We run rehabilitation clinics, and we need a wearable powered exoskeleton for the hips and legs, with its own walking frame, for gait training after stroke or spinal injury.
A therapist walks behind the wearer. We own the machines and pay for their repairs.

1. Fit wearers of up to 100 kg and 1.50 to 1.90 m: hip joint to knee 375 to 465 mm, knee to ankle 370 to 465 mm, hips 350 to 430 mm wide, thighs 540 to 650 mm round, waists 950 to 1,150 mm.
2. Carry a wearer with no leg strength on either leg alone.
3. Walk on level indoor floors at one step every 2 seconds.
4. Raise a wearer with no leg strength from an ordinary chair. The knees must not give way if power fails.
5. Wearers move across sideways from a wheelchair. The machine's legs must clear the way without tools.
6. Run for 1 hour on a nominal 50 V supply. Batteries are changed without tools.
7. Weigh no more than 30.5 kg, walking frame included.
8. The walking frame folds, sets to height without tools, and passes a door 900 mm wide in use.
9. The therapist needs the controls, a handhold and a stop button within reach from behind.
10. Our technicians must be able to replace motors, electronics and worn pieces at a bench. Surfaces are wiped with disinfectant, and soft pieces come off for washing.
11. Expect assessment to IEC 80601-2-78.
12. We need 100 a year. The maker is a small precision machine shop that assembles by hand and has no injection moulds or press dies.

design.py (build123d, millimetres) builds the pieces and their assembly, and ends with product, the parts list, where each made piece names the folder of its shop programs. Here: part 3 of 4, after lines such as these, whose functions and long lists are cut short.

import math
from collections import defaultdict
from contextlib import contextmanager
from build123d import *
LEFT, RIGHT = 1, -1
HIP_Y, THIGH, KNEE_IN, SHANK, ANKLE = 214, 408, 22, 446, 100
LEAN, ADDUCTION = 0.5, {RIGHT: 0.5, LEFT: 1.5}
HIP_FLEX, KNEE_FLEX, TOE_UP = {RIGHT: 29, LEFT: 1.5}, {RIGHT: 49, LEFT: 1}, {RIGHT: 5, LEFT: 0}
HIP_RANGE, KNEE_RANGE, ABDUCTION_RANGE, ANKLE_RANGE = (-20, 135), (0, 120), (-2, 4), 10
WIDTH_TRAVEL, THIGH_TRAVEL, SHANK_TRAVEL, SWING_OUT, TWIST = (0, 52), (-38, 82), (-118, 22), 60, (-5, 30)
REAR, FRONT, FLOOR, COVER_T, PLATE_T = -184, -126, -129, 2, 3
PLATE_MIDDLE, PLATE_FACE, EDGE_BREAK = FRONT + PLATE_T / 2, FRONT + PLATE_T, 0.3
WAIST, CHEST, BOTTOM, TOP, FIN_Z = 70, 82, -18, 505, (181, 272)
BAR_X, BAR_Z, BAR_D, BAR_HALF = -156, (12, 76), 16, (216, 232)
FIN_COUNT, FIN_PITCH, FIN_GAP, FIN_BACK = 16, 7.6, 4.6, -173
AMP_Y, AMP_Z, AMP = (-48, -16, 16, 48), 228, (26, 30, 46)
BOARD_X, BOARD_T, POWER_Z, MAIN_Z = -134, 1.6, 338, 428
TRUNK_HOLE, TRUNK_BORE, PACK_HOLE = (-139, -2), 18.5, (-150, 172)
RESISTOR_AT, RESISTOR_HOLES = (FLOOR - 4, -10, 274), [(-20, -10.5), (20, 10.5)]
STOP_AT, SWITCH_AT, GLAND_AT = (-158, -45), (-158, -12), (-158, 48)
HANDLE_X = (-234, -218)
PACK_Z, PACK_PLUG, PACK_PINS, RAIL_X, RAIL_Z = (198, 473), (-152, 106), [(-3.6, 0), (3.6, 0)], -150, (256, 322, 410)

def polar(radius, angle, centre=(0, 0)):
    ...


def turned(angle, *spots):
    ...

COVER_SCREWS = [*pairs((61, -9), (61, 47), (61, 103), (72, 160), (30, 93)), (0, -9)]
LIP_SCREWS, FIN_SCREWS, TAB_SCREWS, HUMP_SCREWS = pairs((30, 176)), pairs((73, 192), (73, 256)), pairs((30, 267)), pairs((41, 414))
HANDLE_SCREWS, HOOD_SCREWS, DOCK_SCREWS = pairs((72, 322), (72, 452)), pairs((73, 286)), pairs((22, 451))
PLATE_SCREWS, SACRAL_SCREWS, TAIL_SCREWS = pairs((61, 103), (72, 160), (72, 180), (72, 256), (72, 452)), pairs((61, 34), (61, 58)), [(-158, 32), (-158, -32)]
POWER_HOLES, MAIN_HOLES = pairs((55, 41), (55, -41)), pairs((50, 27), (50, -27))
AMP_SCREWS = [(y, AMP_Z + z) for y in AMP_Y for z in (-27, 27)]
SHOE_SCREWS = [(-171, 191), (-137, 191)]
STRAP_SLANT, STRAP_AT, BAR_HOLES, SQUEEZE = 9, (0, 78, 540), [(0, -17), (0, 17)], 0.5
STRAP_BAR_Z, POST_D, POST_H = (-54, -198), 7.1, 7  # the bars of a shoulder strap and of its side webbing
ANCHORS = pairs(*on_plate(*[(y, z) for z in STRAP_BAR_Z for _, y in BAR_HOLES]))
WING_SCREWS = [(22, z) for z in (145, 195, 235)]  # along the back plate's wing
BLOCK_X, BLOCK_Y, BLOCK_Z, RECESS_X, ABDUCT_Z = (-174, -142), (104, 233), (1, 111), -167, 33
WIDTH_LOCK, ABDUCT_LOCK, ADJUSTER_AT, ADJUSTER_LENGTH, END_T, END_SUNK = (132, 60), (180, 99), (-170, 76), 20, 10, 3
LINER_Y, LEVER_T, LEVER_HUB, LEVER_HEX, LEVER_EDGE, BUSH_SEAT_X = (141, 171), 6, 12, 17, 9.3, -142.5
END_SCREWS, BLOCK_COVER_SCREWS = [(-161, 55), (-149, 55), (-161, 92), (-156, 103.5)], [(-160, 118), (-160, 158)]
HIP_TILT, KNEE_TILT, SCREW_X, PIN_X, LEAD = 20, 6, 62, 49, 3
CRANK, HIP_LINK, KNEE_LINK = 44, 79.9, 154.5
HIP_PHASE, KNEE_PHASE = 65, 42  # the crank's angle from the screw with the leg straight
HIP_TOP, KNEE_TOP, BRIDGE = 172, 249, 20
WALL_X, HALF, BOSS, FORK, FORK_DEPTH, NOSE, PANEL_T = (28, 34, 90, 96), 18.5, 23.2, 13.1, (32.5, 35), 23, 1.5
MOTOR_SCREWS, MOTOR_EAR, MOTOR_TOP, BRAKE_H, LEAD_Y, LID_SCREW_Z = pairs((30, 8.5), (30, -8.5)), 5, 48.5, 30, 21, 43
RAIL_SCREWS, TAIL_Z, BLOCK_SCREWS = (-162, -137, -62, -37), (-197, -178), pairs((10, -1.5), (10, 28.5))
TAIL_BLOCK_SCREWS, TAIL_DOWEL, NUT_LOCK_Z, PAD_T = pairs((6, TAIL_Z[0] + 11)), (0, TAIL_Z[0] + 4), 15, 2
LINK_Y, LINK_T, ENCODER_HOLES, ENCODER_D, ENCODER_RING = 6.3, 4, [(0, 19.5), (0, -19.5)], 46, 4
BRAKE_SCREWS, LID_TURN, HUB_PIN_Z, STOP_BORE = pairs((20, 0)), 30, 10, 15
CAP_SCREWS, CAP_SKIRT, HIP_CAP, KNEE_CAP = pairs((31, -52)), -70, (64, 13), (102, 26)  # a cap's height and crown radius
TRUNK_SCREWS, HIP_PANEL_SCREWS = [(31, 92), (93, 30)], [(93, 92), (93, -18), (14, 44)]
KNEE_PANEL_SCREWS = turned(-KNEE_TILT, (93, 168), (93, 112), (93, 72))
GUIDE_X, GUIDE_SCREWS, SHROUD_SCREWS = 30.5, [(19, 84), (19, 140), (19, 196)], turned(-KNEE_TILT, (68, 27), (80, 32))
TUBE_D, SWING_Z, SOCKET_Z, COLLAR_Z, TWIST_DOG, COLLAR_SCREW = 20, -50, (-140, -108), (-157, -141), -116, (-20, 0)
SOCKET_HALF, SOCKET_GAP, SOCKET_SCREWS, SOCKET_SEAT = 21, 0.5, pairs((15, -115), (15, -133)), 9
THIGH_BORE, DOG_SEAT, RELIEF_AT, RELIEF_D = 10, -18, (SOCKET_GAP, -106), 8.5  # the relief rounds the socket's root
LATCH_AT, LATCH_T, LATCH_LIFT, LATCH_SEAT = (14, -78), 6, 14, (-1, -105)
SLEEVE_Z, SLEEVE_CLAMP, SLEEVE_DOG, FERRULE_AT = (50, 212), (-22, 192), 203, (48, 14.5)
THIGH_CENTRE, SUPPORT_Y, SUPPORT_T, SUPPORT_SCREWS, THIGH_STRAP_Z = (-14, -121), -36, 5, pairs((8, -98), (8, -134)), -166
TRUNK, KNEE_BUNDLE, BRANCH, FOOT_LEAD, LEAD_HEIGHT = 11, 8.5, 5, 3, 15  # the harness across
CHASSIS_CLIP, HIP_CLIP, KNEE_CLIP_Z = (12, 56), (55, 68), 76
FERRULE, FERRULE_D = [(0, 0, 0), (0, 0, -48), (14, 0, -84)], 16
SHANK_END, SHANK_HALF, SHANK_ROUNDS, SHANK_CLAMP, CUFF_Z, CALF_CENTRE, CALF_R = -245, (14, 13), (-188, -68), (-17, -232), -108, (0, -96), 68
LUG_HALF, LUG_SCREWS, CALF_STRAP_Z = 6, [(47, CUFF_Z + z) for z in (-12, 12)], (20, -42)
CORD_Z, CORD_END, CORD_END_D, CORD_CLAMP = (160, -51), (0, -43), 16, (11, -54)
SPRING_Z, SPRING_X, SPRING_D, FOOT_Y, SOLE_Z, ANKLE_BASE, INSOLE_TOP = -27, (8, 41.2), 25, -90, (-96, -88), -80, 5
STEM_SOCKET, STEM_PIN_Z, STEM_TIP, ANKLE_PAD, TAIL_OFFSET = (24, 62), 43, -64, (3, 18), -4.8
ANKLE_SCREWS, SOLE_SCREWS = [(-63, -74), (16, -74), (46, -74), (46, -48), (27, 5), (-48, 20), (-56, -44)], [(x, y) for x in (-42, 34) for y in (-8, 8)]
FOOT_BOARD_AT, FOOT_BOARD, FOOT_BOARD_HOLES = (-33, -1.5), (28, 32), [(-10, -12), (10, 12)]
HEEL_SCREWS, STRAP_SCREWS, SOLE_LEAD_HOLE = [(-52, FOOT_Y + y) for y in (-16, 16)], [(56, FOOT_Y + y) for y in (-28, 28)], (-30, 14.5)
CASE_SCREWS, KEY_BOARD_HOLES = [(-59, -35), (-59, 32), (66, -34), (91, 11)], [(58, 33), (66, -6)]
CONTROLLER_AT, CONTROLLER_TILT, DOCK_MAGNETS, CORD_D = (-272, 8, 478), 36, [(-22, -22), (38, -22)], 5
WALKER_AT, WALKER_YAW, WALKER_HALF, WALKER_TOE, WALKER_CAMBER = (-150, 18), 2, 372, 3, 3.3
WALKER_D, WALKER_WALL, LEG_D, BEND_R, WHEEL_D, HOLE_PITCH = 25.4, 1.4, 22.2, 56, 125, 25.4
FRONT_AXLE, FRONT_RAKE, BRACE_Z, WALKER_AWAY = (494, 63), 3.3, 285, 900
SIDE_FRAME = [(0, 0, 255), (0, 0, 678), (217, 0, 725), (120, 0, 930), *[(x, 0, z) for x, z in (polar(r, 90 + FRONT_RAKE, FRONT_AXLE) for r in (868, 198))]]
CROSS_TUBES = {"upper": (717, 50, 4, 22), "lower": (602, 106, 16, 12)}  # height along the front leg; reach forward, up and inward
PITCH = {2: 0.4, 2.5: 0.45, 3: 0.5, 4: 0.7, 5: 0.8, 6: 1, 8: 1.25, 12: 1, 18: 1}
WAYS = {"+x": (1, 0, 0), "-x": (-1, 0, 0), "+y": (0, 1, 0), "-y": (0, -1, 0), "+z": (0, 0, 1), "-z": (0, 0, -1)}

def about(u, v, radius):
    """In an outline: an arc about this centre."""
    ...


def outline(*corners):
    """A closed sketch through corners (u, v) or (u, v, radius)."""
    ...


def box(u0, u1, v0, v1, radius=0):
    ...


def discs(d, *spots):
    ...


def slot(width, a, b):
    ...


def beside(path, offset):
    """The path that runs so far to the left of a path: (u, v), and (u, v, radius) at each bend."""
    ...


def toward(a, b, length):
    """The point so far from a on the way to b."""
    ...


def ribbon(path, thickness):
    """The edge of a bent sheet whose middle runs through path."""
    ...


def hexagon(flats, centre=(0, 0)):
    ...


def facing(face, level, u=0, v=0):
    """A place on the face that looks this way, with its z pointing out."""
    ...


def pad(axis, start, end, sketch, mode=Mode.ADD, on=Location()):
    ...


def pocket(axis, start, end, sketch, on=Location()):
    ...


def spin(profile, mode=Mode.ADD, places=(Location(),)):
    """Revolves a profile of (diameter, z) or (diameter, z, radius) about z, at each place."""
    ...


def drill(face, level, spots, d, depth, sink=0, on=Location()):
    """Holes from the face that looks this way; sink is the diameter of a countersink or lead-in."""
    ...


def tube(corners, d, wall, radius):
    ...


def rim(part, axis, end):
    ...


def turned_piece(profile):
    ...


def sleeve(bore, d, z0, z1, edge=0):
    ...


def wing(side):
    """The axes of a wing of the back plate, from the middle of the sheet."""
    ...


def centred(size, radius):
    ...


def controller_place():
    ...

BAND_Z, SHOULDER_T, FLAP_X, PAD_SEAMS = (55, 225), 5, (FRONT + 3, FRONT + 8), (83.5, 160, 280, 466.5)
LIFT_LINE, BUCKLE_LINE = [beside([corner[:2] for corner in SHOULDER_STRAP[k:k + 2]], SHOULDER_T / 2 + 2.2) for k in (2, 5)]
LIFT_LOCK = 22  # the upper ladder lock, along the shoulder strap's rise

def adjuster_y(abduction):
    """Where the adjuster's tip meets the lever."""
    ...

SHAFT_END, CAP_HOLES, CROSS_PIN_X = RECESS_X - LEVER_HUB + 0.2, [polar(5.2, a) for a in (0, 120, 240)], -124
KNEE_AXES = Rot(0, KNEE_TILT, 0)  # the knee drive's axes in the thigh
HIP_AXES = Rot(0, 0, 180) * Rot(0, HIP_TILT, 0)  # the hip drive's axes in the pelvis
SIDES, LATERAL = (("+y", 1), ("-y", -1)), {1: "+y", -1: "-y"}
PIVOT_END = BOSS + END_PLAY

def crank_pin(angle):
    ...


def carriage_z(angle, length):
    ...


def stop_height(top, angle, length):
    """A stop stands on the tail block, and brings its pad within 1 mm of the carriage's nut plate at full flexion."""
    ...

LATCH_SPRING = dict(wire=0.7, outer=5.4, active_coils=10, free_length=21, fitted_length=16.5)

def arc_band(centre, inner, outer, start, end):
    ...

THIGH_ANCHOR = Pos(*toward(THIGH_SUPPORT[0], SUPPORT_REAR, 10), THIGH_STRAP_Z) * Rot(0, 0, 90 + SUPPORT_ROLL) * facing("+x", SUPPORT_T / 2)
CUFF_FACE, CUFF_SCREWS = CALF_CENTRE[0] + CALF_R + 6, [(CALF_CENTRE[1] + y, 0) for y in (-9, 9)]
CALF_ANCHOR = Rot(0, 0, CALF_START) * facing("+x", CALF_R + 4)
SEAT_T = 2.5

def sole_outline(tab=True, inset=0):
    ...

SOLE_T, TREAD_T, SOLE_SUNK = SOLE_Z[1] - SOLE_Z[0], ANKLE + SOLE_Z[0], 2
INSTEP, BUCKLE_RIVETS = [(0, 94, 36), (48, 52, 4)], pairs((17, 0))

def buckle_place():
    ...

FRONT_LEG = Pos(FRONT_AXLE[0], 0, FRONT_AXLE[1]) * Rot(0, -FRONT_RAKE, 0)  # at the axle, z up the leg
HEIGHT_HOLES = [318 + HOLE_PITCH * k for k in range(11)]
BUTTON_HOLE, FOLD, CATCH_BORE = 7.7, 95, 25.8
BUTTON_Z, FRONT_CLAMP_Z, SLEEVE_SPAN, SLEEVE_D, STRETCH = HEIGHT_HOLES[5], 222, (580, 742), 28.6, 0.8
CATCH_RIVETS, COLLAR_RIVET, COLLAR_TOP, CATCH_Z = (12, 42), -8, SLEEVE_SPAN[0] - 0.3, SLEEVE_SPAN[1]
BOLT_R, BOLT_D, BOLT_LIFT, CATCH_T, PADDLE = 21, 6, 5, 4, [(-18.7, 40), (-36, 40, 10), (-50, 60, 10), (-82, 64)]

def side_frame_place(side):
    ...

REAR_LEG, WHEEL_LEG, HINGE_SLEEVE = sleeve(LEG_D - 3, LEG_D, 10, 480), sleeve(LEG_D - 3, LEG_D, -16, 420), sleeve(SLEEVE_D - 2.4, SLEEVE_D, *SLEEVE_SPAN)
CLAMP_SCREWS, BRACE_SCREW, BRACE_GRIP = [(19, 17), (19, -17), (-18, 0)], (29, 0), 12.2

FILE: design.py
def brace_clamp():
    with BuildPart() as p:
        pad("y", 0.3, 18, box(-25, 42, -25, 25, 9))
        fillet(rim(p, Axis.Y, -1), 6)
        pocket("z", -26, 26, discs(WALKER_D))
        pocket("x", 14, 43, discs(LEG_D))
        drill("+y", 18, [*CLAMP_SCREWS, BRACE_SCREW], 4.5, 18)
    return p.part


def make_clamp_outer():
    with BuildPart() as p:
        add(brace_clamp())
        drill("+y", 18, CLAMP_SCREWS, 8, 6)
        drill("+y", 18, [BRACE_SCREW], 8, 18 - BRACE_GRIP)
    return p.part


def make_clamp_inner():
    with BuildPart() as p:
        add(brace_clamp())
        for spot in [*CLAMP_SCREWS, BRACE_SCREW]:
            pocket("y", BRACE_GRIP if spot == BRACE_SCREW else 8, 18, outline(*[polar(4.25, 60 * k, spot) for k in range(6)]))
    return p.part


def make_hinge_sleeve():
    return turned_piece(HINGE_SLEEVE)


def cross_tube_copes(which):
    return [side_frame_place(side) * FRONT_LEG * Pos(0, 0, CROSS_TUBES[which][0]) for side in (LEFT, RIGHT)]

def cross_tube_path(which):
    _, reach, rise, splay = CROSS_TUBES[which]
    root, arm = cross_tube_copes(which)[0].position, Vector(reach, -splay, rise)
    left = [tuple(root + arm), tuple(root + arm.normalized() * 6)]
    return [(x, -y, z) for x, y, z in reversed(left)] + left


def cross_tube(which):
    with BuildPart() as p:
        tube(cross_tube_path(which), LEG_D, 1.5, 45)
        spin(sleeve(0, SLEEVE_D, -20, 20), Mode.SUBTRACT, cross_tube_copes(which))
    return p.part


def make_upper_cross_tube():
    return cross_tube("upper")


def make_lower_cross_tube():
    return cross_tube("lower")


POST_ENDS = [Vector(cross_tube_path(which)[1][0], 0, cross_tube_path(which)[1][2]) for which in ("lower", "upper")]
POST_SPAN = (POST_ENDS[1] - POST_ENDS[0]).length
CROSS_POST, POST_COPES = sleeve(13, 16, 6, round(POST_SPAN) - 6), [facing("+x", 0, 0, z) for z in (0, POST_SPAN)]


def make_cross_post():
    with BuildPart() as p:
        spin(CROSS_POST)
        spin(sleeve(0, LEG_D, -20, 20), Mode.SUBTRACT, POST_COPES)
    return p.part


def make_catch_plate():  # welded all round to the hinge sleeve; the bolt drops into one hole open and the other folded, and the slot limits the fold
    with BuildPart() as p:
        pad("z", -CATCH_T, 0, discs(56) - discs(SLEEVE_D + 0.2))
        pocket("z", -CATCH_T, 0, arc_band((0, 0), BOLT_R - 2.6, BOLT_R + 2.6, -FOLD / 2, FOLD / 2) + discs(5.2, *[polar(BOLT_R, k * FOLD / 2) for k in (1, -1)]))
        drill("+z", 0, [polar(BOLT_R, 180 + k * FOLD / 2) for k in (1, -1)], BOLT_D + 0.1, CATCH_T)
    return p.part


def make_fold_catch():  # ribbed collar with its stop pin and the bolt's guide
    ribs = [c for z in range(6, 38, 8) for c in ((33, z), (37, z + 1), (37, z + 4), (33, z + 5))]
    with BuildPart() as p:
        spin([(CATCH_BORE, 0), (48, 0), (48, 2.5, 1), (33, 4), *ribs, (33, 50), (CATCH_BORE, 50)])
        pad("z", 0, 36, slot(12, (-BOLT_R, 0), (-10, 0)) - discs(30))
        pad("z", 0.5 - CATCH_T, 0, discs(5, (BOLT_R, 0)))
        pad("z", 43 + BOLT_LIFT, 50, box(-BOLT_R, -15, -6, 6))
        drill("+z", 36, [(-BOLT_R, 0)], BOLT_D + 0.1, 36)
        for face, k in SIDES:
            drill(face, k * 19, [(0, z) for z in CATCH_RIVETS], 8.4, 2.5)
            drill(face, k * 19, [(0, z) for z in CATCH_RIVETS], 4.1, 8)
    return p.part


def make_catch_bolt():  # sprung downward; the paddle lifts it out of the plate
    with BuildPart() as p:
        spin(sleeve(0, BOLT_D, -CATCH_T - 0.5, 40, 0.5), places=[Pos(-BOLT_R, 0)])
        pad("y", -10, 10, ribbon(PADDLE, 6))
        pocket("y", -10, 10, discs(1.6, *[toward(*beside([PADDLE[-1], PADDLE[-2][:2]], 3), along) for along in range(3, 24, 4)]))
        pad("z", 36, 38, discs(9, (-BOLT_R - 2.2, 0)))
    return p.part


def make_sleeve_collar():
    with BuildPart() as p:
        spin(sleeve(CATCH_BORE, 33, -16, 0, 1))
        drill("+y", 17, [(0, COLLAR_RIVET)], 4.1, 34)
    return p.part


def make_rivet(length):
    return turned_piece([(0, -length - 2.4), (4, -length - 2.4), (7, -length), (4, -length), (4, 0), (7, 0), (4, 2.4), (0, 2.4)])


def make_grip():
    return turned_piece([(WALKER_D - STRETCH, 0), (36, 0, 1), (36, 5, 1), (32, 7), (35, 55, 200), (32, 104, 2), (WALKER_D - STRETCH, 104)])


def make_tip():
    return turned_piece([(0, 0), (42, 0, 3), (42, 14, 3), (35, 20), (30, 52, 2), (LEG_D - STRETCH, 52), (LEG_D - STRETCH, 10), (0, 10)])


def make_wheel():
    with BuildPart() as p:
        spin([(8.2, -12.9), (22, -12.9), (22, -4), (94, -4), (94, -12), (WHEEL_D, -12, 10), (WHEEL_D, 12, 10), (94, 12), (94, 4), (22, 4), (22, 12.9), (8.2, 12.9)])
        for k in range(5):
            pocket("z", -5, 5, outline(*turned(72 * k, (12, 0, 4), (39, -21, 3), (47, 0, 30), (39, 21, 3))))
    return p.part


def make_axle_bolt():  # ISO 7379, 8 x 50
    return turned_piece([(0, -61), (6, -61), (6, -50), (8, -50), (8, 0), (13, 0), (13, 5.5, 1), (0, 5.5)])


# ---- Fasteners
HEADS = {"ISO4762": {2.5: (4.5, 2.5), 3: (5.5, 3), 4: (7, 4), 5: (8.5, 5), 6: (10, 6), 8: (13, 8)}, "ISO7380": {2.5: (4.7, 1.4), 3: (5.7, 1.65), 4: (7.6, 2.2), 5: (9.5, 2.75), 6: (10.5, 3.3)},
         "TAPPING": {2.2: (4.2, 1.8), 2.9: (5.5, 2.4)}}
SCREW_NAMES = {"ISO4762": "Cap screw", "ISO7380": "Button screw", "ISO10642": "Countersunk screw", "ISO4026": "Set screw", "TAPPING": "Tapping screw"}


def make_screw(name):
    standard, size = name.split()
    d, length = map(float, size.lstrip("M").split("x"))
    wide, high = HEADS.get(standard, {}).get(d, (d, 0))
    head = {"ISO10642": [(d, -0.62 * d), (2.23 * d, 0)], "ISO4026": [(d, 0)], "ISO4762": [(d, 0), (wide, 0), (wide, high, 0.1 * d)]}
    with BuildPart() as p:
        spin([(0, -length), (0.77 * d, -length), (d, 0.12 * d - length), *head.get(standard, [(d, 0), (wide, 0), (wide, 0.3 * high), (0.5 * wide, high)]), (0, high)])
        pocket("z", high - 0.4 * d, high, outline(*[polar(0.3 * d, 60 * k) for k in range(6)]))
    return p.part


def make_nut(d, flats, height, collar=0):
    with BuildPart() as p:
        pad("z", 0, height, outline(*hexagon(flats)) - discs(d))
        if collar:
            spin(sleeve(d, 0.9 * flats, height, height + collar))
    return p.part


def make_pin(d, length):
    return turned_piece(sleeve(0, d, 0, length, 0.1 * d))


def make_ring(bore, d, length):
    return turned_piece(sleeve(bore, d, 0, length))


def make_cable_clip(d):  # self-adhesive; the cable runs along x
    with BuildPart() as p:
        pad("z", 0, 1, centred((d + 8, d + 8), 2))
        pad("x", -4, 4, outline((-d / 2 - 1, 0), (d / 2 + 1, 0), about(0, 1 + d / 2, d / 2 + 1)) - discs(d, (0, 1.05 + d / 2)))
    return p.part


def make_grommet():
    return turned_piece([(TRUNK, -10), (TRUNK_BORE - 2, -15), (TRUNK_BORE + 0.4, -15), (TRUNK_BORE + 0.4, 0), (TRUNK_BORE + 4, 0), (TRUNK_BORE - 2, 4), (TRUNK, 4)])


def make_clip():
    with BuildPart() as p:
        pad("z", 0, 0.7, discs(12) - discs(6) - box(0, 7, -2.6, 2.6))
    return p.part


# ---- Assembly: each copy is placed once, in the order in which it is fitted
PLACES, BODIES, STEPS, CARRIER = defaultdict(list), defaultdict(list), [[]], ["torso"]
JOINS, JOINTS, STOPS, LOOPS, COUPLES, SPRINGS, BENDS, DRIVES, FITTED = [], [], [], [], [], [], [], [], {}
HAND = {LEFT: "left", RIGHT: "right"}
FLIP_X, FLIP_Z = {LEFT: Rot(), RIGHT: Rot(180, 0, 0)}, {LEFT: Rot(), RIGHT: Rot(0, 0, 180)}


def spot(frame, *xyz):
    return list((frame * Pos(*xyz)).position)


def way(frame, direction):
    return list((frame * Pos(WAYS.get(direction, direction))).position - frame.position)


def put(piece, places, frame=None, side=None, travel=80, join=None):
    """One step of the order: copies of a piece come from that side of the frame; join is (copy, kind)."""
    names = []
    for place in places if isinstance(places, list) else [places]:
        PLACES[piece].append(place)
        names.append(f"{piece}-{len(PLACES[piece])}")
    BODIES[CARRIER[-1]] += names
    JOINS.extend([name, *join] for name in names if join)
    if side == "with":
        STEPS[-1][-1]["put"] += names
    else:
        STEPS[-1].append({"put": list(names), **({"from": way(frame, side), "travel": travel} if frame else {"along": join[0]} if side == "along" else {"in_place": side} if side else {})})
    return names if isinstance(places, list) else names[0]


def screws(name, frame, face, level, spots, clear=5):
    standard, size = name.split()
    piece = f"{SCREW_NAMES[standard]} {size}"
    FASTENERS[piece] = name
    return put(piece, [frame * facing(face, level, *s) for s in spots], frame, face, float(size.split("x")[1]) + clear)


def then_away(move):
    """The last step's way in has a second leg."""
    step = STEPS[-1][-1]
    step["path"] = [[v * step["travel"] for v in step.pop("from")], move]
    del step["travel"]


@contextmanager
def group(name, frame=None, side=None, travel=300):
    STEPS.append([])
    yield
    steps = STEPS.pop()
    STEPS[-1] += [{"group": name, "steps": steps}, {"put": ["@" + name], **({"from": way(frame, side), "travel": travel} if frame else {})}]


@contextmanager
def carried_by(body):
    CARRIER.append(body)
    yield
    CARRIER.pop()


def joint(name, kind, on, moves, frame, at, axis, span=None, **more):
    JOINTS.append({"name": name, "type": kind, "on": on, "moves": moves, "at": spot(frame, *at), "axis": way(frame, axis), **({"range": list(span)} if span else {}), **more})


def stops(name, span, *between):
    STOPS.extend({"joint": name, "at": end, "between": list(between)} for end in span)


def bearing(size, place, frame, side, seat, shaft_body):
    put(f"Bearing {size} outer ring", place, frame, side, join=(seat, "press"))
    with carried_by(shaft_body):
        return put(f"Bearing {size} inner ring", place, side="with")


def leg_frames(torso, side):
    pelvis = torso * Pos(0, side * HIP_Y, ABDUCT_Z) * Rot(-side * ADDUCTION[side], 0, 0) * Pos(0, 0, -ABDUCT_Z)
    thigh = pelvis * Rot(0, -HIP_FLEX[side], 0)
    knee = thigh * Pos(0, -side * KNEE_IN, -THIGH)
    shank = knee * Rot(0, KNEE_FLEX[side], 0)
    return pelvis, thigh, knee, shank, shank * Pos(0, 0, -SHANK)


def seated(side):
    """A leg is set up with its knee bent, off the floor, and the walker out of the way."""
    return {"walker": WALKER_AWAY, f"{HAND[side]} knee": 90 - KNEE_FLEX[side]}


MOTOR_RATED, MOTOR_PEAK, MOTOR_RPM, EFFICIENCY = 0.54, 1.75, 5000, 0.9
FASTENERS = {}


def fit_encoder(place, screw):
    put("Encoder ring", place, place, "+z")
    board = put("Encoder board", place * Pos(0, 0, ENCODER_RING), place, "+z")
    if screw:
        screws(screw, place, "+z", ENCODER_RING + 1, ENCODER_HOLES)
    return board


def fit_cap(piece, top, side):
    put(piece, top, top, LATERAL[side], 16)
    then_away(way(top, (0, 0, 170)))
    screws("ISO7380 M2.5x6", top, LATERAL[side], side * (HALF + 2), CAP_SCREWS)
    screws("ISO7380 M3x10", top, LATERAL[side], side * 30, [(0, LID_SCREW_Z)])


def fit_drive(kind, side, frame, axes, crank_place, output):
    """Motor, ball screw, carriage, links and crank in a hip or knee frame."""
    knee, name, fixed = kind == "Knee", f"{HAND[side]} {kind.lower()}", CARRIER[-1]
    height, length, phase, flex, span, inner = (KNEE_TOP, KNEE_LINK, KNEE_PHASE, KNEE_FLEX[side], KNEE_RANGE, -side) if knee else (HIP_TOP, HIP_LINK, HIP_PHASE, HIP_FLEX[side], HIP_RANGE, side)
    (pin_x, pin_z), slide_z = crank_pin(phase + flex), carriage_z(phase + flex, length)
    top, nut_place = axes * Pos(SCREW_X, 0, height), axes * Pos(SCREW_X, 0, slide_z)
    rotor, slide, links = name + " screw", name + " nut", name + " links"

    def fit_pin(x, z, seat):
        pin = put("Link pin", axes * facing("+y", 0, x, z), axes, "-y", join=(seat, "press"))
        put("Clip", axes * facing("+y", 10.52, x, z) * Rot(0, 0, 90), axes, "+z", 10, (pin, "snap"))

    put("Guide rail", top, axes, "-z", 300)
    screws("ISO7380 M4x10", top, "+x", WALL_X[3] - SCREW_X - 2.3, [(0, z) for z in RAIL_SCREWS])
    put("Stop ring", top * Pos(0, 0, -BRIDGE - PAD_T), axes, "+y", join=(frame, "glue"))
    with group(name + " screw unit", axes, "-z"), carried_by(slide):
        carriage = put("Carriage", axes * Pos(PIN_X, 0, slide_z))
        put("Guide block", nut_place, axes, "+x")
        screws("ISO7380 M3x6", nut_place, "-x", 12, BLOCK_SCREWS)
        nut = put("Ball nut", nut_place, axes, "+z", 240)
        with carried_by(rotor):
            screw = put("Ball screw", top, side="with")
        screws("ISO4026 M3x4", nut_place, "+y", 12.98, [(0, NUT_LOCK_Z)])
    for z in (-18, -10):
        JOINS.append([bearing("7000", top * Pos(0, 0, z), axes, "+z", frame, rotor), screw, "press"])
    with carried_by(rotor):
        put("Lock nut", top * Pos(0, 0, -2), axes, "+z")
    put("Thrust shim", top * Pos(0, 0, -2), axes, "+z")
    with group(name + " motor", axes, "+z", 80):
        housing = put("Motor housing", top * FLIP_Z[side])
        stator = put("Stator", top, axes, "+z", join=(housing, "glue"))
    screws("ISO4762 M4x12", top, "+z", MOTOR_EAR, MOTOR_SCREWS, 45)
    with carried_by(rotor):
        with group(name + " rotor", axes, "+z", 100):
            hub = put(f"{kind} rotor hub", top, join=(screw, "glue"))  # retaining compound; it or the pin alone carries the brake's torque
            put("Rotor", top, axes, "+z", join=(hub, "glue"))
            put("Encoder magnet", top * Pos(0, 0, MOTOR_TOP + knee * BRAKE_H + 0.5), axes, "+z", join=(hub, "glue"))
        put("Hub pin", top * facing("+x", -9, 0, HUB_PIN_Z), axes, "+x", 50, (hub, "press"))
    put("Motor lid", top, axes, "+z")
    for face, k in (("+x", 1), ("-x", -1)):
        screws("ISO7380 M3x8", top, face, k * 27.5, [(0, LID_SCREW_Z)])
    deck = top * Pos(0, 0, MOTOR_TOP) * Rot(0, 0, LID_TURN)
    if knee:
        FITTED[name, "brake"] = put("Brake body", deck, axes, "+z")
        with carried_by(rotor):
            put("Brake disc", top * Pos(0, 0, MOTOR_TOP), side="with")
        screws("ISO4762 M3x30", deck, "+z", BRAKE_H - 7, BRAKE_SCREWS)
    FITTED[name, "stator"], FITTED[name, "motor encoder"] = stator, fit_encoder(deck * Pos(0, 0, knee * BRAKE_H), "ISO7380 M2.5x10")

    for face, k in SIDES:
        put("Pivot bush", axes * facing(face, -k * FORK), axes, face, 10, (frame, "press"))
        then_away(way(axes, (0, 0, -80)))
    with group(name + " crank", axes, "-z"), carried_by(output):
        crank = put(f"Knee crank {HAND[side]}" if knee else "Hip crank", crank_place)
        for face, k in SIDES:
            place = axes * Plane((pin_x, k * LINK_Y, pin_z), (PIN_X - pin_x, 0, slide_z - pin_z), WAYS[face]).location
            with group(f"{name} link {face}", axes, face, 30), carried_by(links):
                bar = put(f"{kind} link", place)
                put("Link bush", [place * Pos(x, 0, LINK_T) for x in (0, length)], axes, face, join=(bar, "press"))
        fit_pin(pin_x, pin_z, crank)
    inward = axes * facing(LATERAL[inner], 0)
    with carried_by(output):
        put("Pivot shaft", inward, inward, "-z", join=(crank, "press"))
        pivot_nut = put("Pivot nut", inward * Pos(0, 0, PIVOT_END), inward, "+z")
        put("Encoder magnet", inward * Pos(0, 0, PIVOT_END + 0.2), inward, "+z", join=(pivot_nut, "glue"))
    with carried_by(slide):
        fit_pin(PIN_X, slide_z, carriage)
    with group(name + " tail", axes, "-z", 120):
        tail = put("Tail block", top)
        JOINS.append([bearing("685", top * Pos(0, 0, TAIL_Z[1] - 5.5), axes, "+z", tail, rotor), screw, "press"])
        post = put(f"{kind} stop", top * Pos(0, 0, TAIL_Z[1]), axes, "+z", join=(tail, "glue"))
        put("Stop pad", top * Pos(0, 0, TAIL_Z[1] + stop_height(height, phase + span[1], length)), axes, "+z", join=(post, "glue"))
    then_away(way(axes, (200, 0, 0) if knee else (0, 0, -40)))
    put("Tail dowel", top * facing("+x", WALL_X[3] - SCREW_X - 14, *TAIL_DOWEL), axes, "+x", 20, (tail, "press"))
    screws("ISO7380 M5x12", top, "+x", WALL_X[3] - SCREW_X - 2.8, TAIL_BLOCK_SCREWS)
    fit_cap(*((f"Knee cap {HAND[side]}", top, side) if knee else ("Hip cap outer", top * FLIP_Z[-side], 1)))
    FITTED[name, "frame"], FITTED[name, "pivot"] = frame, inward * Pos(0, 0, BOSS) * Rot(0, 0, 90 * inner)

    stroke = [carriage_z(phase + end, length) - slide_z for end in reversed(span)]
    ratio = (carriage_z(phase + 89.5, length) - carriage_z(phase + 90.5, length)) / LEAD * 360  # as seated; it is 92 in mid range and falls to 50 at full extension
    joint(name, "hinge", fixed, output, axes, (0, 0, 0), "+y", [end - flex for end in span])
    joint(slide, "slide", fixed, slide, nut_place, (0, 0, 0), "+z", [stroke[0] - 0.1, stroke[1] + 0.1])
    joint(links, "hinge", output, links, axes, (pin_x, 0, pin_z), "+y")
    joint(rotor, "hinge", fixed, rotor, top, (0, 0, 0), "+z")
    LOOPS.append({"between": [links, slide], "at": spot(axes, PIN_X, 0, slide_z), "axis": way(axes, "+y")})
    COUPLES.append({"follows": rotor, "drive": slide, "ratio": -360 / LEAD, "between": [screw, nut], "unit": True})
    DRIVES.append({"joint": name, "by": [stator, stator.replace("Stator", "Rotor")], "rated": round(MOTOR_RATED * ratio * EFFICIENCY), "peak": round(MOTOR_PEAK * ratio * EFFICIENCY),
                   "speed": round(6 * MOTOR_RPM * LEAD / (2 * math.pi * CRANK)) // 10 * 10, "brake": knee})
    return crank


def fit_panels(piece, frame, spots):
    panels = {}
    for face, k in SIDES:
        panels[k] = put(piece, frame * Pos(0, HALF if k > 0 else -HALF - PANEL_T, 0), frame, face)
        screws("ISO7380 M2.5x6", frame, face, k * (HALF + PANEL_T), spots[k])
    return panels


def fit_foot(side, upright):
    ankle, slant = upright * Rot(0, -TOE_UP[side], 0), math.tan(math.radians(TOE_UP[side]))
    hand, out, inward, level = HAND[side], LATERAL[side], LATERAL[-side], lambda z: ankle * Pos(0, 0, z) * FLIP_X[side]
    across = lambda spots: [(x, side * y) for x, y in spots]
    frame = put("Ankle frame", ankle)
    pads = [put("Ankle pad", ankle * Rot(0, -k * ANKLE_RANGE, 0) * facing(face, k * SPRING_X[0], 0, STEM_TIP + 1 + ANKLE_PAD[1] / 2), ankle, out, join=(frame, "glue")) for face, k in (("+x", 1), ("-x", -1))]
    FITTED[hand, "ankle plate"] = plate = put("Ankle plate", ankle * Pos(0, -side * 16, 0), ankle, inward)
    screws("ISO7380 M4x12", ankle, inward, -side * 18, ANKLE_SCREWS)
    board = ankle * facing(out, -side * 11, *FOOT_BOARD_AT)
    put("Board spacer", [board * Pos(*hole, -3) for hole in FOOT_BOARD_HOLES], ankle, out)
    FITTED[hand, "foot board"] = put("Foot board", board, ankle, out)
    screws("ISO7380 M2.5x8", board, "+z", BOARD_T, FOOT_BOARD_HOLES)
    put("Ankle pin", ankle * facing("+y", 0), ankle, out, join=(plate, "glue"))
    with group(hand + " stem", ankle, out, 60), carried_by(hand + " lower shank"):
        stem = put("Ankle stem", upright)
        for face, k in SIDES:
            put("Ankle bush", ankle * facing(face, k * 12.9), ankle, face, join=(stem, "press"))
        put("Spring pin", upright * facing("+x", -13, 0, SPRING_Z), upright, "+x", join=(stem, "press"))
        slider = put("Shank slider", upright * FLIP_Z[side], upright, "+z", join=(stem, "press"))
        put("Stem pin", upright * facing("+y", -13, 0, STEM_PIN_Z), upright, "+y", join=(stem, "press"))
        FITTED[hand, "cord bottom"] = put("Lower cord end", upright, upright, "+z", 280, (slider, "glue"))
    for face, k, standard, length in (("+x", 1, "ISO4026", 12), ("-x", -1, "ISO4762", 20)):  # the two screws set the foot's resting angle
        near, far = [k * x + slant * (SPRING_Z + (SPRING_D / 2 + 0.4) * k) for x in SPRING_X]
        with group(f"{hand} ankle spring {face}", ankle, out, 60):
            spring = put("Ankle spring", ankle * facing(face, near, 0, SPRING_Z))
            put("Spring seat", ankle * facing(face, far + SEAT_T * k, 0, SPRING_Z) * Rot(180, 0, 0), ankle, face)
        screws(f"{standard} M8x{length}", ankle, face, far + k * (SEAT_T + length), [(0, SPRING_Z)])
        SPRINGS.append({"copy": spring, "from": [hand + " foot", spot(ankle, far, 0, SPRING_Z)], "to": [hand + " lower shank", spot(ankle, near, 0, SPRING_Z)]})
    put("Ankle block", level((SOLE_Z[1] + ANKLE_BASE) / 2), ankle, "-z")
    with group(hand + " sole", ankle, "-z"):
        sole = put(f"Sole plate {hand}", ankle * Pos(0, 0, SOLE_Z[1]))
        put("Tread", level(SOLE_Z[0] - TREAD_T / 2), ankle, "-z", join=(sole, "glue"))
        FITTED[hand, "sole sensor"] = sensor = put("Sole sensor", level(SOLE_Z[1] + 0.5), ankle, "+z", join=(sole, "glue"))
        put("Insole", level(SOLE_Z[1] + 3), ankle, "+z", join=(sensor, "glue"))
        put("Heel cup", ankle * Pos(-24, side * FOOT_Y, SOLE_Z[1]), ankle, "+z")
        instep = ankle * Pos(STRAP_SCREWS[0][0], side * FOOT_Y, SOLE_Z[1]) * FLIP_Z[side]
        put("Foot strap", instep, ankle, "+z")
        seat = instep * buckle_place()
        ratchet = put("Ratchet buckle", seat, seat, "+z")
        put("Buckle rivet", [seat * Pos(*s, 2) for s in BUCKLE_RIVETS], seat, "+z", 30, (ratchet, "stake"))
        put("Ladder strap", instep, side="threaded")
        put("Strap bush", [ankle * Pos(*s, SOLE_Z[1]) for s in across(STRAP_SCREWS)], ankle, "+z", 12)
        screws("ISO10642 M4x10", ankle, "+z", SOLE_Z[1] + INSOLE_TOP, across(HEEL_SCREWS + STRAP_SCREWS))
    screws("ISO7380 M6x25", ankle, "-z", SOLE_Z[0] + SOLE_SUNK, SOLE_SCREWS)
    put("Ankle cover", ankle * Pos(0, side * 16, 0), ankle, out)
    screws("ISO7380 M4x12", ankle, out, side * 18, ANKLE_SCREWS)
    span = [k * ANKLE_RANGE - TOE_UP[side] for k in (-1, 1)]
    joint(hand + " ankle", "hinge", hand + " lower shank", hand + " foot", ankle, (0, 0, 0), "-y", span, after=seated(side))
    for end, cushion in zip(span, pads):
        stops(hand + " ankle", [end], stem, cushion)
    return slider


def on_strap(frame, a, b, share, lift):
    """A place on the straight of a strap between two corners (x, z), with z off its face."""
    return frame * Pos(a[0] + share * (b[0] - a[0]), 0, a[1] + share * (b[1] - a[1])) * Rot(0, -math.degrees(math.atan2(b[1] - a[1], b[0] - a[0])), 0) * Pos(0, 0, lift)


def fit_strap(limb, place, anchor, shell, thickness, half, screw):
    """A limb's strap: one end is clamped under a bar, and the other lies on hook tape."""
    tape = put(f"{limb} tape", place, side="wound", join=(shell, "glue"))
    band = put(f"{limb} strap", place, side="wound")
    put(f"{limb} binding", [place * Pos(0, 0, k * (half - 3.5)) for k in (1, -1)], side="wound", join=(band, "sew"))
    put("Strap bar", anchor * Pos(0, 0, thickness - SQUEEZE), anchor, "+z", 12)
    screws(screw, anchor, "+z", thickness - SQUEEZE + 2, BAR_HOLES)
    return tape


def fit_leg(torso, side):
    pelvis, thigh, knee, shank, ankle = leg_frames(torso, side)
    hand, out, inward = HAND[side], LATERAL[side], LATERAL[-side]
    named = lambda *words: [f"{hand} {word}" for word in words]
    with carried_by(hand + " hip drive"):
        frame = put("Hip frame", pelvis * HIP_AXES)
        put("Abduction shaft", pelvis * facing("+x", 0, 0, ABDUCT_Z), pelvis, "-x", join=(frame, "press"))
        put("Cross pin", pelvis * facing("+y", -18, CROSS_PIN_X, ABDUCT_Z), pelvis, "-y", join=(frame, "press"))
        hip_crank = fit_drive("Hip", side, frame, pelvis * HIP_AXES, thigh, hand + " hip crank")
        fit_panels("Hip panel", pelvis * HIP_AXES, {side: HIP_PANEL_SCREWS, -side: HIP_PANEL_SCREWS + TRUNK_SCREWS})
    upper = thigh * FLIP_Z[side]
    with carried_by(hand + " swing link"):
        with group(hand + " latch", thigh, "-z"):
            swing = put("Swing link", upper)
            spring = put("Latch spring", upper * Pos(0, *LATCH_SEAT), thigh, "+z")
            with carried_by(hand + " latch lever"):
                latch = put("Latch lever", upper, upper, "+z")
            put("Latch pin", upper * facing("+x", -18, *LATCH_AT), upper, "+x", join=(swing, "press"))
        put("Swing pin", thigh * facing("+x", -18, 0, SWING_Z), upper, "+x", join=(swing, "press"))
        with carried_by(hand + " thigh"):
            inner_tube = put(f"Thigh tube {hand}", thigh, thigh, "-z")
        dog, = screws("ISO4026 M5x12", upper, "-y", DOG_SEAT, [(0, TWIST_DOG)], 40)
        drawn_up = upper * Pos(0, -0.02, 0)
        cap = put("Socket cap", drawn_up, thigh, "-z", 260)
        screws("ISO4762 M5x20", drawn_up, "+y", SOCKET_SEAT, SOCKET_SCREWS)
    with carried_by(hand + " thigh"):
        collar_place = thigh * Pos(0, 0, sum(COLLAR_Z) / 2) * FLIP_X[side]
        with group(hand + " thigh collar", thigh, "-z"):
            put("Thigh collar", collar_place, join=(inner_tube, "clamp"))
            mouth = thigh * Pos(FERRULE_AT[0], side * FERRULE_AT[1], COLLAR_Z[1])
            ferrule = put("Cable ferrule", mouth, thigh, "-z")
            screws("ISO4026 M4x5", collar_place, "+y", FERRULE_AT[1] + FERRULE_D / 2 + 4.98, [(FERRULE_AT[0], 0)])
            for end in (mouth, mouth * Plane(FERRULE[2], z_dir=Vector(FERRULE[2]) - Vector(FERRULE[1])).location):
                put("Ferrule bush", end, end, "+z", 20, (ferrule, "glue"))
        screws("ISO4762 M5x16", collar_place, "+y", 7, [COLLAR_SCREW])
    with carried_by(hand + " knee drive"):
        with group(hand + " knee unit", thigh, "-z"):
            frame = put(f"Knee frame {hand}", knee)
            knee_crank = fit_drive("Knee", side, frame, knee * KNEE_AXES, shank, hand + " shank")
            put("Knee shroud", knee, knee * KNEE_AXES, "+x")
            for face, k in SIDES:
                screws("TAPPING 2.9x13", knee, face, k * HALF, SHROUD_SCREWS)
            panels = fit_panels("Knee panel", knee, {side: KNEE_PANEL_SCREWS, -side: KNEE_PANEL_SCREWS + GUIDE_SCREWS})
            FITTED[hand, "knee clip"] = put("Branch clip", knee * facing(inward, -side * (HALF + PANEL_T), GUIDE_X, KNEE_CLIP_Z) * Rot(0, 0, 90), knee, inward, 20, (panels[-side], "glue"))
        thigh_dog, = screws("ISO4026 M4x6", knee, inward, side * (KNEE_IN - 14.6), [(0, SLEEVE_DOG)])
        screws("ISO4762 M6x16", knee, out, side * (KNEE_IN + 6), [SLEEVE_CLAMP])
    with carried_by(hand + " shank"):
        FITTED[hand, "cord top"] = put("Upper cord end", shank * facing(inward, -side * 15.5, *CORD_END), shank, inward, join=(knee_crank, "glue"))
        seat = shank * facing(inward, -side * 15.5, *CORD_CLAMP) * FLIP_Z[side]
        FITTED[hand, "cord clamp"] = put("Cord clamp", seat, seat, "+z")
        screws("ISO7380 M3x8", seat, "+z", 3, [(0, 0)])
        cord = put("Shank cord", ankle * Pos(0, 0, CORD_Z[0]), shank, "-z", 250)
        arm_place, calf = shank * Pos(0, 0, CUFF_Z) * FLIP_X[side], shank * Pos(CALF_CENTRE[0], side * CALF_CENTRE[1], CUFF_Z)
        with group(hand + " cuff", shank, inward, 100):
            put("Cuff arm", arm_place)
            FITTED[hand, "shell"] = shell = put(f"Shin shell {hand}", calf, shank, "-x", 30)
            screws("ISO7380 M5x16", arm_place, "-x", CUFF_FACE - 6, CUFF_SCREWS)
            levels = [calf * Pos(0, 0, z) * FLIP_X[side] for z in CALF_STRAP_Z]
            put("Nut M4", [level * CALF_ANCHOR * facing("-z", -2.4, *hole) for level in levels for hole in BAR_HOLES], levels[0] * CALF_ANCHOR, "-z", 20)
            put("Shin pad", calf, shank, "-x", 30, (shell, "glue"))
            for level in levels:
                fit_strap("Calf", level, level * CALF_ANCHOR, shell, 3, 25, "ISO7380 M4x12")
        screws("ISO7380 M6x20", shank, out, side * LUG_HALF, LUG_SCREWS)
        with group(hand + " foot unit", shank, "-z", 420), carried_by(hand + " foot"):
            slider = fit_foot(side, ankle)
        shank_dog, = screws("ISO4026 M4x5", shank, inward, -side * 13.6, [(0, SHANK_CLAMP[1])])
        screws("ISO4762 M6x20", shank, out, side * (SHANK_HALF[1] - 5), [SHANK_CLAMP])

    joint(*named("latch"), "hinge", *named("swing link", "latch lever"), upper, (0, *LATCH_AT), "+x", (0, LATCH_LIFT))
    joint(*named("swing-out"), "hinge", *named("hip crank", "swing link"), upper, (0, 0, SWING_Z), "+x", (0, SWING_OUT), after={**seated(side), hand + " latch": LATCH_LIFT}, holds_by=[latch, hip_crank])
    joint(*named("thigh rotation"), "hinge", *named("swing link", "thigh"), thigh, (0, 0, TWIST_DOG), (0, 0, side), TWIST, holds_by=[cap, inner_tube], after={**seated(side), hand + " hip": 80 - HIP_FLEX[side]})
    joint(*named("thigh length"), "slide", *named("thigh", "knee drive"), thigh, (0, 0, SLEEVE_Z[1] - THIGH), "-z", THIGH_TRAVEL, holds_by=[frame, inner_tube], after=seated(side))
    joint(*named("shank length"), "slide", *named("shank", "lower shank"), shank, (0, 0, SHANK_CLAMP[1]), "-z", SHANK_TRAVEL, holds_by=[knee_crank, slider], after=seated(side))
    stops(*named("latch"), (0, LATCH_LIFT), latch, swing)
    stops(*named("swing-out"), (0, SWING_OUT), swing, hip_crank)
    stops(*named("thigh rotation"), TWIST, dog, inner_tube)
    stops(*named("thigh length"), THIGH_TRAVEL, thigh_dog, inner_tube)
    stops(*named("shank length"), SHANK_TRAVEL, shank_dog, slider)
    SPRINGS.append({"copy": spring, "from": [hand + " swing link", spot(upper, 0, *LATCH_SEAT)], "to": [hand + " latch lever", spot(upper, 0, LATCH_SEAT[0], LATCH_SEAT[1] + LATCH_SPRING["fitted_length"])]})
    SPRINGS.append({"copy": cord, "from": [hand + " shank", spot(shank, 0, 0, CORD_Z[1])], "to": [hand + " lower shank", spot(ankle, 0, 0, CORD_Z[0])]})  # a coiled lead that only follows the telescope


def fit_hip_block(torso, side):
    hand, out, pelvis = HAND[side], LATERAL[side], leg_frames(torso, side)[0]
    mine = lambda y, z: [(side * y, z)]
    with carried_by(hand + " hip block"):
        with group(hand + " block", torso, out, 120):
            block = put(f"Hip block {hand}", torso)
            for y in reversed(LINER_Y):
                put("Bar liner", [torso * facing(LATERAL[-side], side * y, BAR_X, z) for z in BAR_Z], torso, LATERAL[-side], 110, (block, "press"))
            put("Bar bush", [torso * facing(LATERAL[-side], side * BLOCK_Y[0], BAR_X, z) for z in BAR_Z], torso, LATERAL[-side], join=(block, "press"))
            put("Abduction bush", torso * facing("+x", BUSH_SEAT_X, side * HIP_Y, ABDUCT_Z), torso, "+x", join=(block, "press"))
        clamp = put("Width clamp", torso * Pos(BAR_X - 6.5, *mine(*WIDTH_LOCK)[0]), torso, "-x")
        screws("ISO4762 M6x20", torso, "-x", BAR_X - 14.5, mine(*WIDTH_LOCK))
        with group(hand + " leg", torso, "+x", 200):
            fit_leg(torso, side)
        with carried_by(hand + " hip drive"):
            lever = put(f"Abduction lever {hand}", pelvis * Pos(RECESS_X, 0, ABDUCT_Z), torso, "-x")
            end = pelvis * facing("-x", RECESS_X - LEVER_HUB, 0, ABDUCT_Z)
            put("Abduction cap", end, torso, "-x")
            screws("ISO10642 M3x8", end, "+z", 3, CAP_HOLES)
        put("Washer M6", torso * facing("-x", RECESS_X - LEVER_T, *mine(*ABDUCT_LOCK)[0]), torso, "-x")
        lock, = screws("ISO4762 M6x20", torso, "-x", RECESS_X - LEVER_T - 1.6, mine(*ABDUCT_LOCK))
        put(f"End plate {hand}", torso * Pos(0, side * BLOCK_Y[1], 0), torso, out)
        screws("ISO7380 M5x20", torso, out, side * (BLOCK_Y[1] + END_T - END_SUNK), END_SCREWS)
        with carried_by(hand + " adjuster"):
            tip = torso * facing(out, side * adjuster_y(-ADDUCTION[side]), *ADJUSTER_AT)
            put("Adjuster", tip, torso, out, 30)
        put(f"Block cover {hand}", torso, torso, "-x")
        screws("ISO7380 M3x8", torso, "+z", BLOCK_Z[1] + 2.4, [(x, side * y) for x, y in BLOCK_COVER_SCREWS])
    span = [end + ADDUCTION[side] for end in ABDUCTION_RANGE]
    turns = [(adjuster_y(end) - adjuster_y(-ADDUCTION[side])) * 360 / PITCH[8] for end in reversed(ABDUCTION_RANGE)]
    joint(hand + " width", "slide", "torso", hand + " hip block", torso, (BAR_X, side * WIDTH_LOCK[0], BAR_Z[1]), out, WIDTH_TRAVEL, holds_by=[clamp, "Upper bar-1"])
    joint(hand + " abduction", "hinge", hand + " hip block", hand + " hip drive", pelvis, (BLOCK_X[1], 0, ABDUCT_Z), (side, 0, 0), span, holds_by=[lock, lever], after={**seated(side), hand + " adjuster": turns[1]})
    joint(hand + " adjuster", "screw", hand + " hip block", hand + " adjuster", tip, (0, 0, 0), "+z", turns, pitch=PITCH[8], after={**seated(side), hand + " abduction": span[1]})
    stops(hand + " width", WIDTH_TRAVEL, clamp, "Upper bar-1")
    stops(hand + " abduction", span, lock, lever)

def close_leg(torso, side):
    """What goes on after the leg's harness."""
    pelvis, thigh, knee, _, _ = leg_frames(torso, side)
    hand = HAND[side]
    FITTED[hand, "grommet"] = put("Grommet", torso * facing(LATERAL[side], side * WAIST, *TRUNK_HOLE), torso, LATERAL[side], 20, ("Chassis-1", "press"))
    for kind, top in (("Hip", pelvis * HIP_AXES * Pos(SCREW_X, 0, HIP_TOP)), ("Knee", knee * KNEE_AXES * Pos(SCREW_X, 0, KNEE_TOP))):
        name = f"{hand} {kind.lower()}"
        with carried_by(name + " drive"):
            pivot = FITTED[name, "pivot"]
            FITTED[name, "joint encoder"] = fit_encoder(pivot, None)
            FITTED[name, "cover"] = put("Pivot cover", pivot, pivot, "+z", 20)
            screws("ISO7380 M2.5x12", pivot, "+z", 8, ENCODER_HOLES)
            then_away(way(torso, (300, 0, 0)))
            fit_cap(*((f"Knee cap {HAND[-side]}", top, -side) if kind == "Knee" else ("Hip cap inner", top * FLIP_Z[side], 1)))
    with carried_by(hand + " hip drive"):
        hip = pelvis * HIP_AXES
        put(f"Trunk clamp {hand}", hip, hip, LATERAL[side], 14)
        screws("ISO7380 M2.5x10", hip, LATERAL[side], side * (HALF + PANEL_T + 4), TRUNK_SCREWS)
        put("Hip pad", pelvis * facing(LATERAL[-side], -side * (BOSS + 12.5)) * Rot(0, 0, 90), pelvis, LATERAL[-side], 20, (FITTED[hand + " hip", "cover"], "glue"))  # the pads peel off their self-adhesive hook tape
    with carried_by(hand + " knee drive"):
        put(f"Cable guide {hand}", knee, knee, LATERAL[side])
        screws("ISO7380 M2.5x10", knee, LATERAL[side], side * (HALF + PANEL_T + 4), GUIDE_SCREWS)
    with carried_by(hand + " swing link"):
        support = put(f"Thigh support {hand}", thigh, thigh, LATERAL[-side], 40)
        screws("ISO10642 M5x16", thigh, LATERAL[-side], side * (SUPPORT_Y - SUPPORT_T), SUPPORT_SCREWS, 70)
        then_away(way(thigh, (-400, 0, 0)))
        put(f"Thigh pad {hand}", thigh, thigh, LATERAL[-side], 40, (support, "glue"))
        level = thigh * Pos(0, 0, THIGH_STRAP_Z) * FLIP_X[side]
        tape = fit_strap("Thigh", level, level * Pos(0, 0, -THIGH_STRAP_Z) * THIGH_ANCHOR, support, 4, 28, "ISO7380 M4x10")
        put("Thigh tongue", level, side="wound", join=(tape, "sew"))


def board_place(torso, z):
    return torso * Plane((BOARD_X, 0, z), (0, -1, 0), (-1, 0, 0)).location


def fit_chassis(torso):
    chassis = put("Chassis", torso)
    for piece, z, holes in (("Power board", POWER_Z, POWER_HOLES), ("Main board", MAIN_Z, MAIN_HOLES)):
        put("Standoff", [torso * facing("-x", FRONT, y, z + v) for y, v in holes], torso, "+x", join=(chassis, "press"))
        put(piece, board_place(torso, z), torso, "-x")
        screws("ISO7380 M3x6", board_place(torso, z), "+z", BOARD_T, holes)
    seat = torso * facing("-x", *RESISTOR_AT)
    put("Brake resistor", seat, seat, "+z")
    screws("ISO7380 M3x8", seat, "+z", 2.5, RESISTOR_HOLES)
    for piece, at in (("Stop button", STOP_AT), ("Power button", SWITCH_AT)):
        put(piece, torso * facing("+z", TOP, *at), torso, "+z")
        put("Button nut", torso * facing("-z", TOP - 3, *at), torso, "-z", 22)
    put("Cord socket", torso * facing("+z", TOP, *GLAND_AT), torso, "+z")
    put("Socket nut", torso * facing("-z", TOP - 3, *GLAND_AT), torso, "-z", 14)
    for side, hand in HAND.items():
        put("Wire bush", torso * facing(LATERAL[-side], side * 66, *PACK_HOLE), torso, LATERAL[-side], 22, (chassis, "glue"))
        FITTED[hand, "chassis clip"] = put("Trunk clip", torso * facing("-x", FLOOR, side * CHASSIS_CLIP[0], CHASSIS_CLIP[1]) * Rot(0, 0, 90), torso, "-x", join=(chassis, "glue"))
    for piece, z in zip(("Lower bar", "Upper bar"), BAR_Z):
        put(piece, torso * facing("+y", 0, BAR_X, z), torso, "+y", 300)
    screws("ISO4026 M6x12", torso, "-x", BAR_X - 19.98, [(62, z) for z in BAR_Z])
    put("Tail", torso, torso, "-z")
    screws("ISO4762 M4x8", torso, "-z", BOTTOM - 4, TAIL_SCREWS)
    with group("amplifiers", torso, "-x", 80):
        put("Finned panel", torso)
        put("Servo amplifier", [torso * Pos(FIN_BACK, y, AMP_Z) for y in AMP_Y], torso, "+x")
        screws("ISO7380 M3x6", torso, "+x", FIN_BACK + 2, AMP_SCREWS)
    for side, hand in HAND.items():
        out = LATERAL[side]
        put("Battery rail", torso * Pos(RAIL_X, side * CHEST, 0) * FLIP_Z[side], torso, out)
        screws("ISO10642 M4x16", torso, out, side * (CHEST + 7), [(RAIL_X, z) for z in RAIL_Z])
        put(f"Battery shoe {hand}", torso, torso, out)
        screws("ISO4762 M4x12", torso, out, side * (CHEST + 4), SHOE_SCREWS)
    with group("back plate", torso, "+x", 80):
        plate = put("Back plate", torso)
        put("Strap post", [torso * facing("+x", FRONT, *s) for s in ANCHORS], torso, "-x", join=(plate, "press"))
    screws("ISO7380 M4x12", torso, "+x", PLATE_FACE, PLATE_SCREWS)
    for side, hand in HAND.items():
        edge, spots = torso * wing(side), [(side * y, z) for y, z in WING_SCREWS]
        put(f"Belly band {hand}", torso, side="wound")
        put("Band bar", edge * facing("+x", PLATE_T / 2 + 3, spots[0][0], 0), edge, "+x", 12)
        put("Wing tab", [edge * facing("+x", -1.5 * PLATE_T, *s) * FLIP_Z[side] for s in spots], edge, "-x", 20)
        screws("ISO7380 M5x14", edge, "-x", -1.5 * PLATE_T, spots)
    put("Band tape", torso, side="wound", join=("Belly band left-1", "sew"))
    put("Band binding", [torso * Pos(0, 0, z + k * 3.5) for z, k in zip(BAND_Z, (1, -1))], side="wound", join=("Belly band right-1", "sew"))
    put("Sacral plate", torso, torso, "+x")
    screws("ISO7380 M4x10", torso, "+x", FRONT + 3, SACRAL_SCREWS)
    for side, hand in HAND.items():
        put("Battery socket", torso * Pos(PACK_PLUG[0], side * PACK_PLUG[1], PACK_Z[0]), torso, "+z", join=(f"Battery shoe {hand}-1", "glue"))


def close_backpack(torso):
    put("Lower cover", torso, torso, "-x")
    put("Upper cover", torso, torso, "+z", 11)
    then_away(way(torso, (-80, 0, 0)))
    put("Hump", torso, torso, "-x")
    for level, spots in ((REAR - COVER_T, TAB_SCREWS), (REAR - COVER_T - 2, HUMP_SCREWS)):
        screws("TAPPING 2.9x9.5", torso, "-x", level, spots)
    screws("ISO7380 M3x8", torso, "-x", REAR - COVER_T, COVER_SCREWS + LIP_SCREWS + FIN_SCREWS + HOOD_SCREWS)
    put("Handle post", [torso * facing("-x", REAR, *s) for s in HANDLE_SCREWS], torso, "-x")
    put("Handle", torso, torso, "-x")
    screws("ISO4762 M5x55", torso, "-x", HANDLE_X[0] + 6, HANDLE_SCREWS)
    face = torso * controller_place()
    dock = put("Dock", torso, torso, "-x")
    screws("ISO4762 M4x16", torso, "-x", HANDLE_X[0] - 5, DOCK_SCREWS)
    magnets = put("Dock magnet", [face * Pos(*s, -29) for s in DOCK_MAGNETS], face, "+z", join=(dock, "glue"))
    for hand in HAND.values():
        with group(hand + " battery", torso, "+z"):
            case = put(f"Battery case {hand}", torso, join=(f"Battery shoe {hand}-1", "snap"))
            put(f"Cell block {hand}", torso, torso, "+z", 300, (case, "glue"))
            put(f"Battery lid {hand}", torso, torso, "+z", join=(case, "glue"))
    with group("controller back", face, "+z", 100):
        back = put("Controller back", face)
        JOINS.extend([a, b, "magnet"] for a, b in zip(magnets, put("Dock magnet", [face * Pos(*s, -26) for s in DOCK_MAGNETS], face, "-z", join=(back, "glue"))))
    put("Coiled cord", torso, side="threaded", join=("Cord socket-1", "press"))  # a latching plug
    with group("controller front", face, "+z", 100):
        front = put("Controller front", face)
        put("Display", face, face, "-z", join=(front, "glue"))
        put("Key mat", face, face, "-z")
        put("Key board", face * Pos(0, 0, -9 - BOARD_T), face, "-z")
        screws("TAPPING 2.2x6.5", face, "-z", -9 - BOARD_T, KEY_BOARD_HOLES)
    for k, spots in ((-1, CASE_SCREWS[:2]), (1, CASE_SCREWS[2:])):
        screws("TAPPING 2.9x9.5", face, "-z", -17.5, spots, 12)
        then_away(way(face, (200 * k, 0, 0)))


def fit_soft_goods(torso):
    pad_copy = put("Back pad", torso, torso, "+x", 40, ("Back plate-1", "glue"))
    with group("pad cover", torso, "+x", 40):
        cover = put("Back pad cover", torso, join=(pad_copy, "glue"))
        put("Pad seam", [torso * Pos(0, 0, z) for z in PAD_SEAMS], torso, "+x", join=(cover, "sew"))
    with group("flap", torso, "+x", 30):
        flap = put("Lumbar flap", torso, join=("Sacral plate-1", "glue"))
        put("Flap binding", torso, torso, "+x", join=(flap, "sew"))
    for side in HAND:
        frame = torso * Pos(STRAP_AT[0], side * STRAP_AT[1], STRAP_AT[2]) * Rot(side * STRAP_SLANT, 0, 0)
        shoulder = put("Shoulder strap", frame, side="threaded")
        put("Shoulder binding", [frame * Pos(0, k * 21.5, 0) for k in (1, -1)], side="threaded", join=(shoulder, "sew"))
        put("Strap bar", [frame * facing("+x", FRONT + POST_H, 0, z) * Rot(0, 0, 90) for z in STRAP_BAR_Z], torso, "+x", 20)
        lock = put("Buckle", on_strap(frame, *BUCKLE_LINE, 0.74, 1), frame, "+x", 40, (shoulder, "sew"))
        put("Side webbing", frame, side="threaded", join=(lock, "clamp"))  # the webbing is laced round the lock's bars
        tab = put("Lift tab", frame, side="threaded", join=(shoulder, "sew"))
        lock = put("Buckle", on_strap(frame, *LIFT_LINE, LIFT_LOCK / math.dist(*LIFT_LINE), 1), frame, "+z", 40, (tab, "sew"))
        put("Lift webbing", frame, side="threaded", join=(lock, "clamp"))  # threaded through the back plate's slot, then bar-tacked to itself
    screws("ISO7380 M4x8", torso, "+x", FRONT + POST_H + 2, ANCHORS)


def fit_walker(base):
    frames = {side: base * side_frame_place(side) for side in HAND}
    crosses = [put("Lower cross tube", base)]
    upright = base * Plane(POST_ENDS[0], (0, 1, 0), POST_ENDS[1] - POST_ENDS[0]).location
    post = put("Cross post", upright, upright, "+z", join=(crosses[0], "weld"))  # TIG
    crosses.append(put("Upper cross tube", base, upright, "+z", join=(post, "weld")))
    for side, frame in frames.items():
        front, hand, away = frame * FRONT_LEG, HAND[side], {"walker": WALKER_AWAY}
        head = front * Pos(0, 0, CATCH_Z)
        hinge = put("Hinge sleeve", front, base, "-x")
        JOINS.extend([cross, hinge, "weld"] for cross in crosses)
        plate = put("Catch plate", head * Rot(0, 0, side * FOLD / 2), front, "+z", 20, (hinge, "weld"))
        with carried_by(hand + " side frame"):
            with group(hand + " side", front, "+z", 600):
                tubing = put("Side frame", frame)
                for a, b, share in ((SIDE_FRAME[3], SIDE_FRAME[4], 0.42), (SIDE_FRAME[1], SIDE_FRAME[2], 0.19)):
                    put("Grip", on_strap(frame, a[::2], b[::2], share, 0) * Rot(0, 90, 0), side="along", join=(tubing, "press"))
                catch = put("Fold catch", head, front, "-z", 620)
                with carried_by(hand + " fold bolt"):
                    bolt = put("Catch bolt", head, side="with")
            collar = put("Sleeve collar", front * Pos(0, 0, COLLAR_TOP), front, "-z", 400)
            for held, z in (*[(catch, CATCH_Z + z) for z in CATCH_RIVETS], (collar, COLLAR_TOP + COLLAR_RIVET)):
                put("Rivet", front * facing(LATERAL[side], side * 16.5, 0, z), front, LATERAL[side], 40, (held, "stake"))
            clamps = [frame * Pos(0, 0, BRACE_Z) * FLIP_X[side], front * Pos(0, 0, FRONT_CLAMP_Z) * Rot(0, 0, 180) * FLIP_X[-side]]
            put("Clamp inner", [c * Rot(180, 0, 0) for c in clamps], frame, LATERAL[-side])
            put("Brace", frame, frame, LATERAL[side])
            put("Clamp outer", clamps, frame, LATERAL[side])
            for clamp in clamps:
                put("Nut M4", [clamp * facing("-y", -8, *s) for s in CLAMP_SCREWS], clamp, "-y", 20)
                screws("ISO4762 M4x25", clamp, "+y", 12, CLAMP_SCREWS)
                put("Nut M4", clamp * facing("-y", -BRACE_GRIP, *BRACE_SCREW), clamp, "-y", 20)
                screws("ISO4762 M4x30", clamp, "+y", BRACE_GRIP, [BRACE_SCREW])
        joint(hand + " fold", "hinge", "walker", hand + " side frame", head, (0, 0, 0), (0, 0, side), (0, FOLD), holds_by=[bolt, plate], after={**away, hand + " fold bolt": BOLT_LIFT})
        joint(hand + " fold bolt", "slide", hand + " side frame", hand + " fold bolt", head, (-BOLT_R, 0, 0), "+z", (0, BOLT_LIFT))
        stops(hand + " fold bolt", (0, BOLT_LIFT), bolt, catch)
        stops(hand + " fold", (0, FOLD), catch, plate)
        for piece, place, z in (("Front leg", front, BUTTON_Z - FRONT_AXLE[1]), ("Rear leg", frame, BUTTON_Z)):
            name = f"{hand} {piece.lower()}"
            with group(name, place, "-z", 250), carried_by(name):
                leg = put(piece, place)
                button = put("Snap button", place * Pos(0, 0, z), place, "+z", 100, (leg, "snap"))
            joint(name, "slide", hand + " side frame", name, place, (0, 0, z), "-z", (BUTTON_Z - HEIGHT_HOLES[-1], BUTTON_Z - HEIGHT_HOLES[0]), holds_by=[button, tubing], comes_out=True, after=away)
            BENDS.append([button, tubing])
        with carried_by(hand + " rear leg"):
            put("Tip", frame, frame, "-z", join=(leg, "press"))
        axle, back = front * facing(LATERAL[-side], -side * LEG_D / 2), front * facing(LATERAL[side], side * LEG_D / 2)
        with carried_by(hand + " front leg"):
            put("Washer M8", axle, axle, "+z")
            with carried_by(hand + " wheel"):
                put("Wheel", axle * Pos(0, 0, 14.7), axle, "+z")
            put("Axle bolt", axle * Pos(0, 0, 50 - LEG_D), axle, "+z")
            put("Washer M6", back, back, "+z")
            put("Nut M6", back * Pos(0, 0, 1.6), back, "+z")
        joint(hand + " wheel", "hinge", hand + " front leg", hand + " wheel", axle, (0, 0, 14.7), "+z")


def assemble():
    leaning = Rot(0, LEAN, 0)
    tread = leg_frames(leaning, LEFT)[-1] * Pos(0, 0, -ANKLE) * sole_outline()
    torso = Pos(0, 0, -tread.bounding_box().min.Z) * leaning
    fit_chassis(torso)
    for side in HAND:
        fit_hip_block(torso, side)
    for side in HAND:
        close_leg(torso, side)
    close_backpack(torso)
    fit_soft_goods(torso)
    floor = Pos(*WALKER_AT, 0) * Rot(0, 0, WALKER_YAW)
    with group("walker", Location(), "+x", WALKER_AWAY), carried_by("walker"):
        fit_walker(floor)
    joint("walker", "slide", "torso", "walker", Location(), (*WALKER_AT, 0), (0.96, 0, 0.28), (0, WALKER_AWAY), loose=True)  # the walker stands free on the floor, and is picked up to be folded or set
    return torso


# ---- Wiring
# 42 to 58.8 V, 20 A: both packs in series, a 20 A fuse, two watched DC relays in series (each on its own pole of the stop button) with precharge, an 8 A fuse for each amplifier.
# Each pack has its own inlet and bypass diode. The main board reads the string and its middle, and warns at 22.5 V on either pack; if one cuts out, the other keeps the 5 V rail up for a controlled stop.
# Braking: above 60.5 V the power board's chopper switches the 15 ohm resistor across the amplifiers' rail.
# 5 V, 1 A: the power board's converter, behind the power button; relay coils, and behind a 0.75 A fuse the main board, key board and display.
# Each amplifier drives one motor, and feeds and reads its motor and joint encoder (SSI on RS-422 pairs); a knee's also works the brake and reads the foot board.
HARNESSES = []
PHASES = [("U", "red"), ("V", "white"), ("W", "black")]
